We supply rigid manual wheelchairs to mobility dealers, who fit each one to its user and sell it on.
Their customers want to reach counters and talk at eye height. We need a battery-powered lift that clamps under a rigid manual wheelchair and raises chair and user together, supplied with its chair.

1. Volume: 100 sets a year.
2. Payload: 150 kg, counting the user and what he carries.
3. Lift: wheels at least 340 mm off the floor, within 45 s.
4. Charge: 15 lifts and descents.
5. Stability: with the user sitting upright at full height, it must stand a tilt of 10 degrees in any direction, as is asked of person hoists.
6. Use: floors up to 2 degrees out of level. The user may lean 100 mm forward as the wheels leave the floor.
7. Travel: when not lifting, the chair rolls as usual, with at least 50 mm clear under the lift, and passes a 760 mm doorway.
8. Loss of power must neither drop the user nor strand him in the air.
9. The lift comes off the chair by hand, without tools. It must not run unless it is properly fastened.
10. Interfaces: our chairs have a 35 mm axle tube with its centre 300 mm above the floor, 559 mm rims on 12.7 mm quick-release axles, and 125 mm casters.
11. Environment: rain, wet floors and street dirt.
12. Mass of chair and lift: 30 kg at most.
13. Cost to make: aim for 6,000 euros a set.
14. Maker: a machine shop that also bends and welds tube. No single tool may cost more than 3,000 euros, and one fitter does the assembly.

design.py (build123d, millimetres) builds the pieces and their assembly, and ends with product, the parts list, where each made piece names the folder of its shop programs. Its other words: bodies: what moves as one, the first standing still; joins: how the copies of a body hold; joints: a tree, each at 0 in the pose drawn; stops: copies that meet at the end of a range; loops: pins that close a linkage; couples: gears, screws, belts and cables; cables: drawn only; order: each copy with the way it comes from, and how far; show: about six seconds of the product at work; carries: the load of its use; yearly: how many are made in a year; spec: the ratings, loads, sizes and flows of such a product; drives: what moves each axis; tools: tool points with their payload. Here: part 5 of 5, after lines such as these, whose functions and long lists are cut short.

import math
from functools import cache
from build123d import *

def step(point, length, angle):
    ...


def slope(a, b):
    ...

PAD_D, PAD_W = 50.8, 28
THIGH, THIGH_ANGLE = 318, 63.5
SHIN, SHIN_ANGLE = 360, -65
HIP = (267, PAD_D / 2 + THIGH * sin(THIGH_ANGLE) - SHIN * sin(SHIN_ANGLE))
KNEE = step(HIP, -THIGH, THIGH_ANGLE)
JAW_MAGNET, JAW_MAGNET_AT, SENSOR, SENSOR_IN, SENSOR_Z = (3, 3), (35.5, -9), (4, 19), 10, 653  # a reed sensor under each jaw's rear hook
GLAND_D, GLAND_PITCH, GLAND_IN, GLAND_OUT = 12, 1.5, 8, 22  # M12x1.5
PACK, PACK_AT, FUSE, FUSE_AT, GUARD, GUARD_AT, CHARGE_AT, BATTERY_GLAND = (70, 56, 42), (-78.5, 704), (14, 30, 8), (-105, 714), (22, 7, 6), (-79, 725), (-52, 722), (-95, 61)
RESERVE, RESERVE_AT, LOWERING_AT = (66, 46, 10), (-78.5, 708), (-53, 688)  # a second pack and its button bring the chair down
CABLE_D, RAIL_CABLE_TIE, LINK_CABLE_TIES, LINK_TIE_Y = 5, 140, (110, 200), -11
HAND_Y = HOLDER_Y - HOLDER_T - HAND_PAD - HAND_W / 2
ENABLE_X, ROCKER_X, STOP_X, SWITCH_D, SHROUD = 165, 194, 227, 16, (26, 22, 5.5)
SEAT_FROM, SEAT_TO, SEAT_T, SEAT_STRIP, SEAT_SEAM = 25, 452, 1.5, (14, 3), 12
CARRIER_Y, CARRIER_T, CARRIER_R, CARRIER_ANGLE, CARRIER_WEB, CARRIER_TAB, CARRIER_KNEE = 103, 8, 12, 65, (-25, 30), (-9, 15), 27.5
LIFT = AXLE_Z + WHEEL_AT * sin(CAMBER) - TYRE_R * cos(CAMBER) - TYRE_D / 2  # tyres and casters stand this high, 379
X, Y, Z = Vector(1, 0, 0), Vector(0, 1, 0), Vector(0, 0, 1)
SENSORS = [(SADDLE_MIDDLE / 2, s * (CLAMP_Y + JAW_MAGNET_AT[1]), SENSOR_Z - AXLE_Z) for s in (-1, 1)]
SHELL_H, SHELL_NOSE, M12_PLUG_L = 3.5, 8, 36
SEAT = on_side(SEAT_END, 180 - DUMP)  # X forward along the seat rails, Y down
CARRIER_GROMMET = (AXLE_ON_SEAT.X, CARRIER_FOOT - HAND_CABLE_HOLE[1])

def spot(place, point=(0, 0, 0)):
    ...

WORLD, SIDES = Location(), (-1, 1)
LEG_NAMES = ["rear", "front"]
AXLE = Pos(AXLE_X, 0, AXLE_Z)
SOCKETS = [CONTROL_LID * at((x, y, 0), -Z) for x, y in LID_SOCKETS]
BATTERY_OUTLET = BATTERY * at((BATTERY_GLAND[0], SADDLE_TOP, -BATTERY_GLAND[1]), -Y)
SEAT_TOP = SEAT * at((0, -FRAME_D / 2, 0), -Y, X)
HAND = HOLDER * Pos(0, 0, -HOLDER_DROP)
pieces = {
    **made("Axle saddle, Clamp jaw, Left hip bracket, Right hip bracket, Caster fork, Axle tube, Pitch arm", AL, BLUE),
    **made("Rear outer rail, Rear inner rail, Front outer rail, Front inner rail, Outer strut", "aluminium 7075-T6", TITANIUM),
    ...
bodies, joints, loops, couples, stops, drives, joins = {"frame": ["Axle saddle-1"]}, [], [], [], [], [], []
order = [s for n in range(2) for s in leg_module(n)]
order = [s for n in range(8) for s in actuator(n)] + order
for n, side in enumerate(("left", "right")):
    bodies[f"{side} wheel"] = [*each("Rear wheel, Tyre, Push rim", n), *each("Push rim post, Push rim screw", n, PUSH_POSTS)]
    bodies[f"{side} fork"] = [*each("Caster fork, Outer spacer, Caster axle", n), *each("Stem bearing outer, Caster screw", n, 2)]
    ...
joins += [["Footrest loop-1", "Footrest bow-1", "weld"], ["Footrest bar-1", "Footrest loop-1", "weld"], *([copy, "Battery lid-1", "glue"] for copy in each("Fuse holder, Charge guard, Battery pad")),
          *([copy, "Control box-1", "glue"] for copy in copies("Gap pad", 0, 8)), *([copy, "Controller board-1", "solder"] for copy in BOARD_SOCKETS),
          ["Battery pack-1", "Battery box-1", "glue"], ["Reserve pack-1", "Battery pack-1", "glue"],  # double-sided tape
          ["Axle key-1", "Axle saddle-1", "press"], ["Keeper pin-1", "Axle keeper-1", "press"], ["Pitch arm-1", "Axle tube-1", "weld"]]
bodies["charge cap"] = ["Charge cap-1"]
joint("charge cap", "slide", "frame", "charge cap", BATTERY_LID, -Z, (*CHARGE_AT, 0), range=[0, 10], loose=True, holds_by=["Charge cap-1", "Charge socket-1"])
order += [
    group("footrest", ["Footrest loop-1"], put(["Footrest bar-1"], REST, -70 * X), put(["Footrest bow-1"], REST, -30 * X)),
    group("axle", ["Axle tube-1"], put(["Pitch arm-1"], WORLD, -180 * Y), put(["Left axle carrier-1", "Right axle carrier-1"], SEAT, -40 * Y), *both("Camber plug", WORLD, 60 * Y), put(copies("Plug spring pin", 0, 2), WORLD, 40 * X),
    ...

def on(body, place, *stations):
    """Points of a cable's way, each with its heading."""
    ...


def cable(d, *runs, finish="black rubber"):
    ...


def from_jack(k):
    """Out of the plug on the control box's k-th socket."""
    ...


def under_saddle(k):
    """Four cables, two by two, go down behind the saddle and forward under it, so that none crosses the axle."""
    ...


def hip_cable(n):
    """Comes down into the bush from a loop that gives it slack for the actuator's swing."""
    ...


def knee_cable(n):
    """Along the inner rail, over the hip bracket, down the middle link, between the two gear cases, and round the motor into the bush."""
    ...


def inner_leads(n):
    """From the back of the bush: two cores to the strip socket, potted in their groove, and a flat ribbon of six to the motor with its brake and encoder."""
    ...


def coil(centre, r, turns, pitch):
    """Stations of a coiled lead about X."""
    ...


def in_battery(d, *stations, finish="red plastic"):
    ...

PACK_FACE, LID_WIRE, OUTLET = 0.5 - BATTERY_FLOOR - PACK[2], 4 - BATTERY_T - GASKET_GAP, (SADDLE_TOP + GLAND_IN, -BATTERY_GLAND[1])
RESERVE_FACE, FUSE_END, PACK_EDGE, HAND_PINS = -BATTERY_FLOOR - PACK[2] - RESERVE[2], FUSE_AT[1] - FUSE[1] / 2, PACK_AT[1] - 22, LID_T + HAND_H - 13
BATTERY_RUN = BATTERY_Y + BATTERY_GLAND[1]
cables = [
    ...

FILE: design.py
    *(cable(CABLE_D, under_saddle(4 + n), on("frame", WORLD, ((-68, 3.5 + 5.6 * n, 648), (-0.6, 0, 1)), ((-98, 8 + 5.6 * n, 669), (-1, 0.1, 0))), knee_cable(3 - n)) for n in range(2)),
    *(cable(CABLE_D, under_saddle(6 + n), on("frame", WORLD, ((-57, 3.5 + 5.6 * n, 654), Z), ((-58, 7 + 6 * n, 700), (0, 0.15, 1)), ((-142, 49 + 26 * n, 790 + 8 * n), (-0.7, 0.2 + 0.4 * n, -0.5))), hip_cable(3 - n)) for n in range(2)),
    cable(6, from_jack(8), on("frame", WORLD, ((36, -40, 690), (0.3, 1, -0.1)), ((43, 5, 682), Y), ((31, 135, 678), Y), ((28, BATTERY_RUN - 6, 655), (-0.1, 0.3, -1)), ((3, BATTERY_RUN, 627), -X), ((-75, BATTERY_RUN, 627), -X)),
          on("frame", BATTERY_OUTLET, ((0, 0, GLAND_OUT), -Z), ((0, 0, -GLAND_IN), -Z))),
    *(cable(2, on("frame", AXLE, ((x - SENSOR_IN + SENSOR[1], y, z), X)), on("frame", WORLD, *way_up), on("frame", SOCKETS[8], ((2.8 * s, -2.8, SHELL_H + M12_PLUG_L), -Z)))
      for s, (x, y, z), way_up in zip(SIDES, SENSORS, ([((32, -47, 662), (0, -0.3, 1)), ((29, -64, 683), (-0.3, -1, 0.7))], [((32, 43, 662), (0.2, -0.4, 1)), ((40, 20, 675), -Y), ((36, -40, 685), (-0.3, -1, 0.2))]))),
    in_battery(2.4, ((FUSE_AT[0] - 3, PACK_EDGE, PACK_FACE), -Z), ((FUSE_AT[0] - 3, FUSE_END, LID_WIRE), Y)),
    in_battery(2.4, ((FUSE_AT[0] + 4, FUSE_END, LID_WIRE), -Y), ((BATTERY_GLAND[0] - 1.3, *OUTLET), -Y)),
    in_battery(2.4, ((-80, PACK_EDGE, PACK_FACE), (-0.3, 0, -1)), ((-88, PACK_EDGE + 2, OUTLET[1] + 2), (-1, 0, -0.4)), ((BATTERY_GLAND[0] + 1.3, *OUTLET), -Y), finish="black plastic"),
    in_battery(1.6, ((-70, PACK_EDGE + 6, RESERVE_FACE), (0.5, 0, -1)), ((LOWERING_AT[0] - 7.5, LOWERING_AT[1], OUTLET[1]), X)),
    in_battery(1.6, ((LOWERING_AT[0] - 6, LOWERING_AT[1] - 4.5, OUTLET[1] - 2), -X), ((-88, PACK_EDGE + 2, OUTLET[1] - 3), -X), ((BATTERY_GLAND[0], OUTLET[0], OUTLET[1] - 1.8), -Y)),
    in_battery(1.6, ((-76, PACK_EDGE + 3, RESERVE_FACE + 3), -Y), ((-76, PACK_EDGE - 1, PACK_FACE), Z), finish="black plastic"),
    in_battery(1.6, ((CHARGE_AT[0] - 3.25, CHARGE_AT[1], LID_WIRE + 3.5), -X), ((GUARD_AT[0] + GUARD[0] / 2, GUARD_AT[1], LID_WIRE), -X)),
    in_battery(1.6, ((GUARD_AT[0] - GUARD[0] / 2, GUARD_AT[1], LID_WIRE), -X), ((FUSE_AT[0] + FUSE[0] / 2, GUARD_AT[1], LID_WIRE), -X)),
    in_battery(1.6, ((GUARD_AT[0] - GUARD[0] / 2, GUARD_AT[1] - 2, LID_WIRE), -X), ((GUARD_AT[0] - 16, GUARD_AT[1] - 4, RESERVE_FACE), Z)),
    in_battery(1.6, ((CHARGE_AT[0], CHARGE_AT[1] - 3.25, LID_WIRE + 3.5), -Y), ((CHARGE_AT[0], CHARGE_AT[1] - 14, RESERVE_FACE), Z), finish="black plastic"),
    cable(CABLE_D, from_jack(9), on("frame", SEAT, ((*CARRIER_GROMMET, 12 - CARRIER_Y), -Z), ((*CARRIER_GROMMET, -12 - CARRIER_Y), -Z), *coil((100, 62, -165), 3 * CABLE_D + 1, 6, CABLE_D + 0.5), ((152, 66, -202), (0.7, -0.6, -0.5))),
          on("frame", HAND, ((ENABLE_X, HAND_Y, -GLAND_OUT), Z), ((ENABLE_X, HAND_Y, GLAND_IN), Z))),
    cable(1.2, on("frame", HAND, ((ENABLE_X - 1.5, HAND_Y, GLAND_IN), Z), ((ENABLE_X - 1.5, HAND_Y, HAND_PINS - 3), Z))),
    cable(1.2, on("frame", HAND, ((ENABLE_X + 7.5, HAND_Y, HAND_PINS), X), ((ROCKER_X - 7.5, HAND_Y, HAND_PINS), X))),
    cable(2, on("frame", HAND, ((ENABLE_X + 1, HAND_Y - 1, GLAND_IN), Z), ((ROCKER_X - 14, HAND_Y - 2, 16), X), ((ROCKER_X, HAND_Y - 2, HAND_PINS - 3), Z))),
    cable(2, on("frame", HAND, ((ENABLE_X + 1, HAND_Y + 1, GLAND_IN), Z), ((ROCKER_X - 14, HAND_Y + 2, 16), X), ((STOP_X - 7.5, HAND_Y, 16), X))),
    *(lead for n in range(8) for lead in inner_leads(n)),
]


def fold(drop, out):
    """The hip's and the knee's angle that bring a foot up by drop, and out."""
    foot = step(KNEE, SHIN, SHIN_ANGLE)
    foot = (foot[0] + out, foot[1] + drop)
    span = math.dist(foot, HIP)
    corner = lambda a, b, opposite: math.degrees(math.acos((a * a + b * b - opposite * opposite) / (2 * a * b)))
    return THIGH_ANGLE - slope(foot, HIP) + corner(THIGH, span, SHIN), THIGH_ANGLE - SHIN_ANGLE - corner(THIGH, SHIN, span)


def crouch(drop, out=0):
    """Both legs alike. On the floor the feet follow the roll of their pads, so that nothing scrubs; they move out only in the air."""
    for _ in range(5 * (drop <= LIFT)):
        hip, knee = fold(drop, out)
        out = -PAD_D / 2 * math.radians(knee - hip)
    return {f"{leg} {axis}": round(angle, 1) for leg in LEG_NAMES for axis, angle in zip(("hip", "knee"), fold(drop, out))}


STOWED = (435, 20)  # folded, the feet clear the floor by 56


product = {
    "name": "Clamp-on wheelchair lift with two folding legs, under its chair",
    "yearly": 100,
    "pieces": pieces, "bodies": bodies, "joins": joins, "joints": joints, "stops": stops, "loops": loops, "couples": couples, "drives": drives, "cables": cables, "order": order,
    "tools": [{"on": "Seat sling-1", "at": spot(SEAT_TOP, (220, 0, SEAT_T)), "payload_kg": 150}],
    "carries": [{"on": ["Seat sling-1"], "newtons": 1470}],
    "show": [{"move": crouch(*foot), "seconds": 0.8} for foot in ((LIFT / 3,), (2 * LIFT / 3,), (LIFT,), STOWED, (LIFT,), (2 * LIFT / 3,), (LIFT / 3,), (0,))],
    "spec": {"grams": 23000, "volts": 21.6, "watts": 220},  # my estimate: 15 kg of lift and 8 kg of chair
}
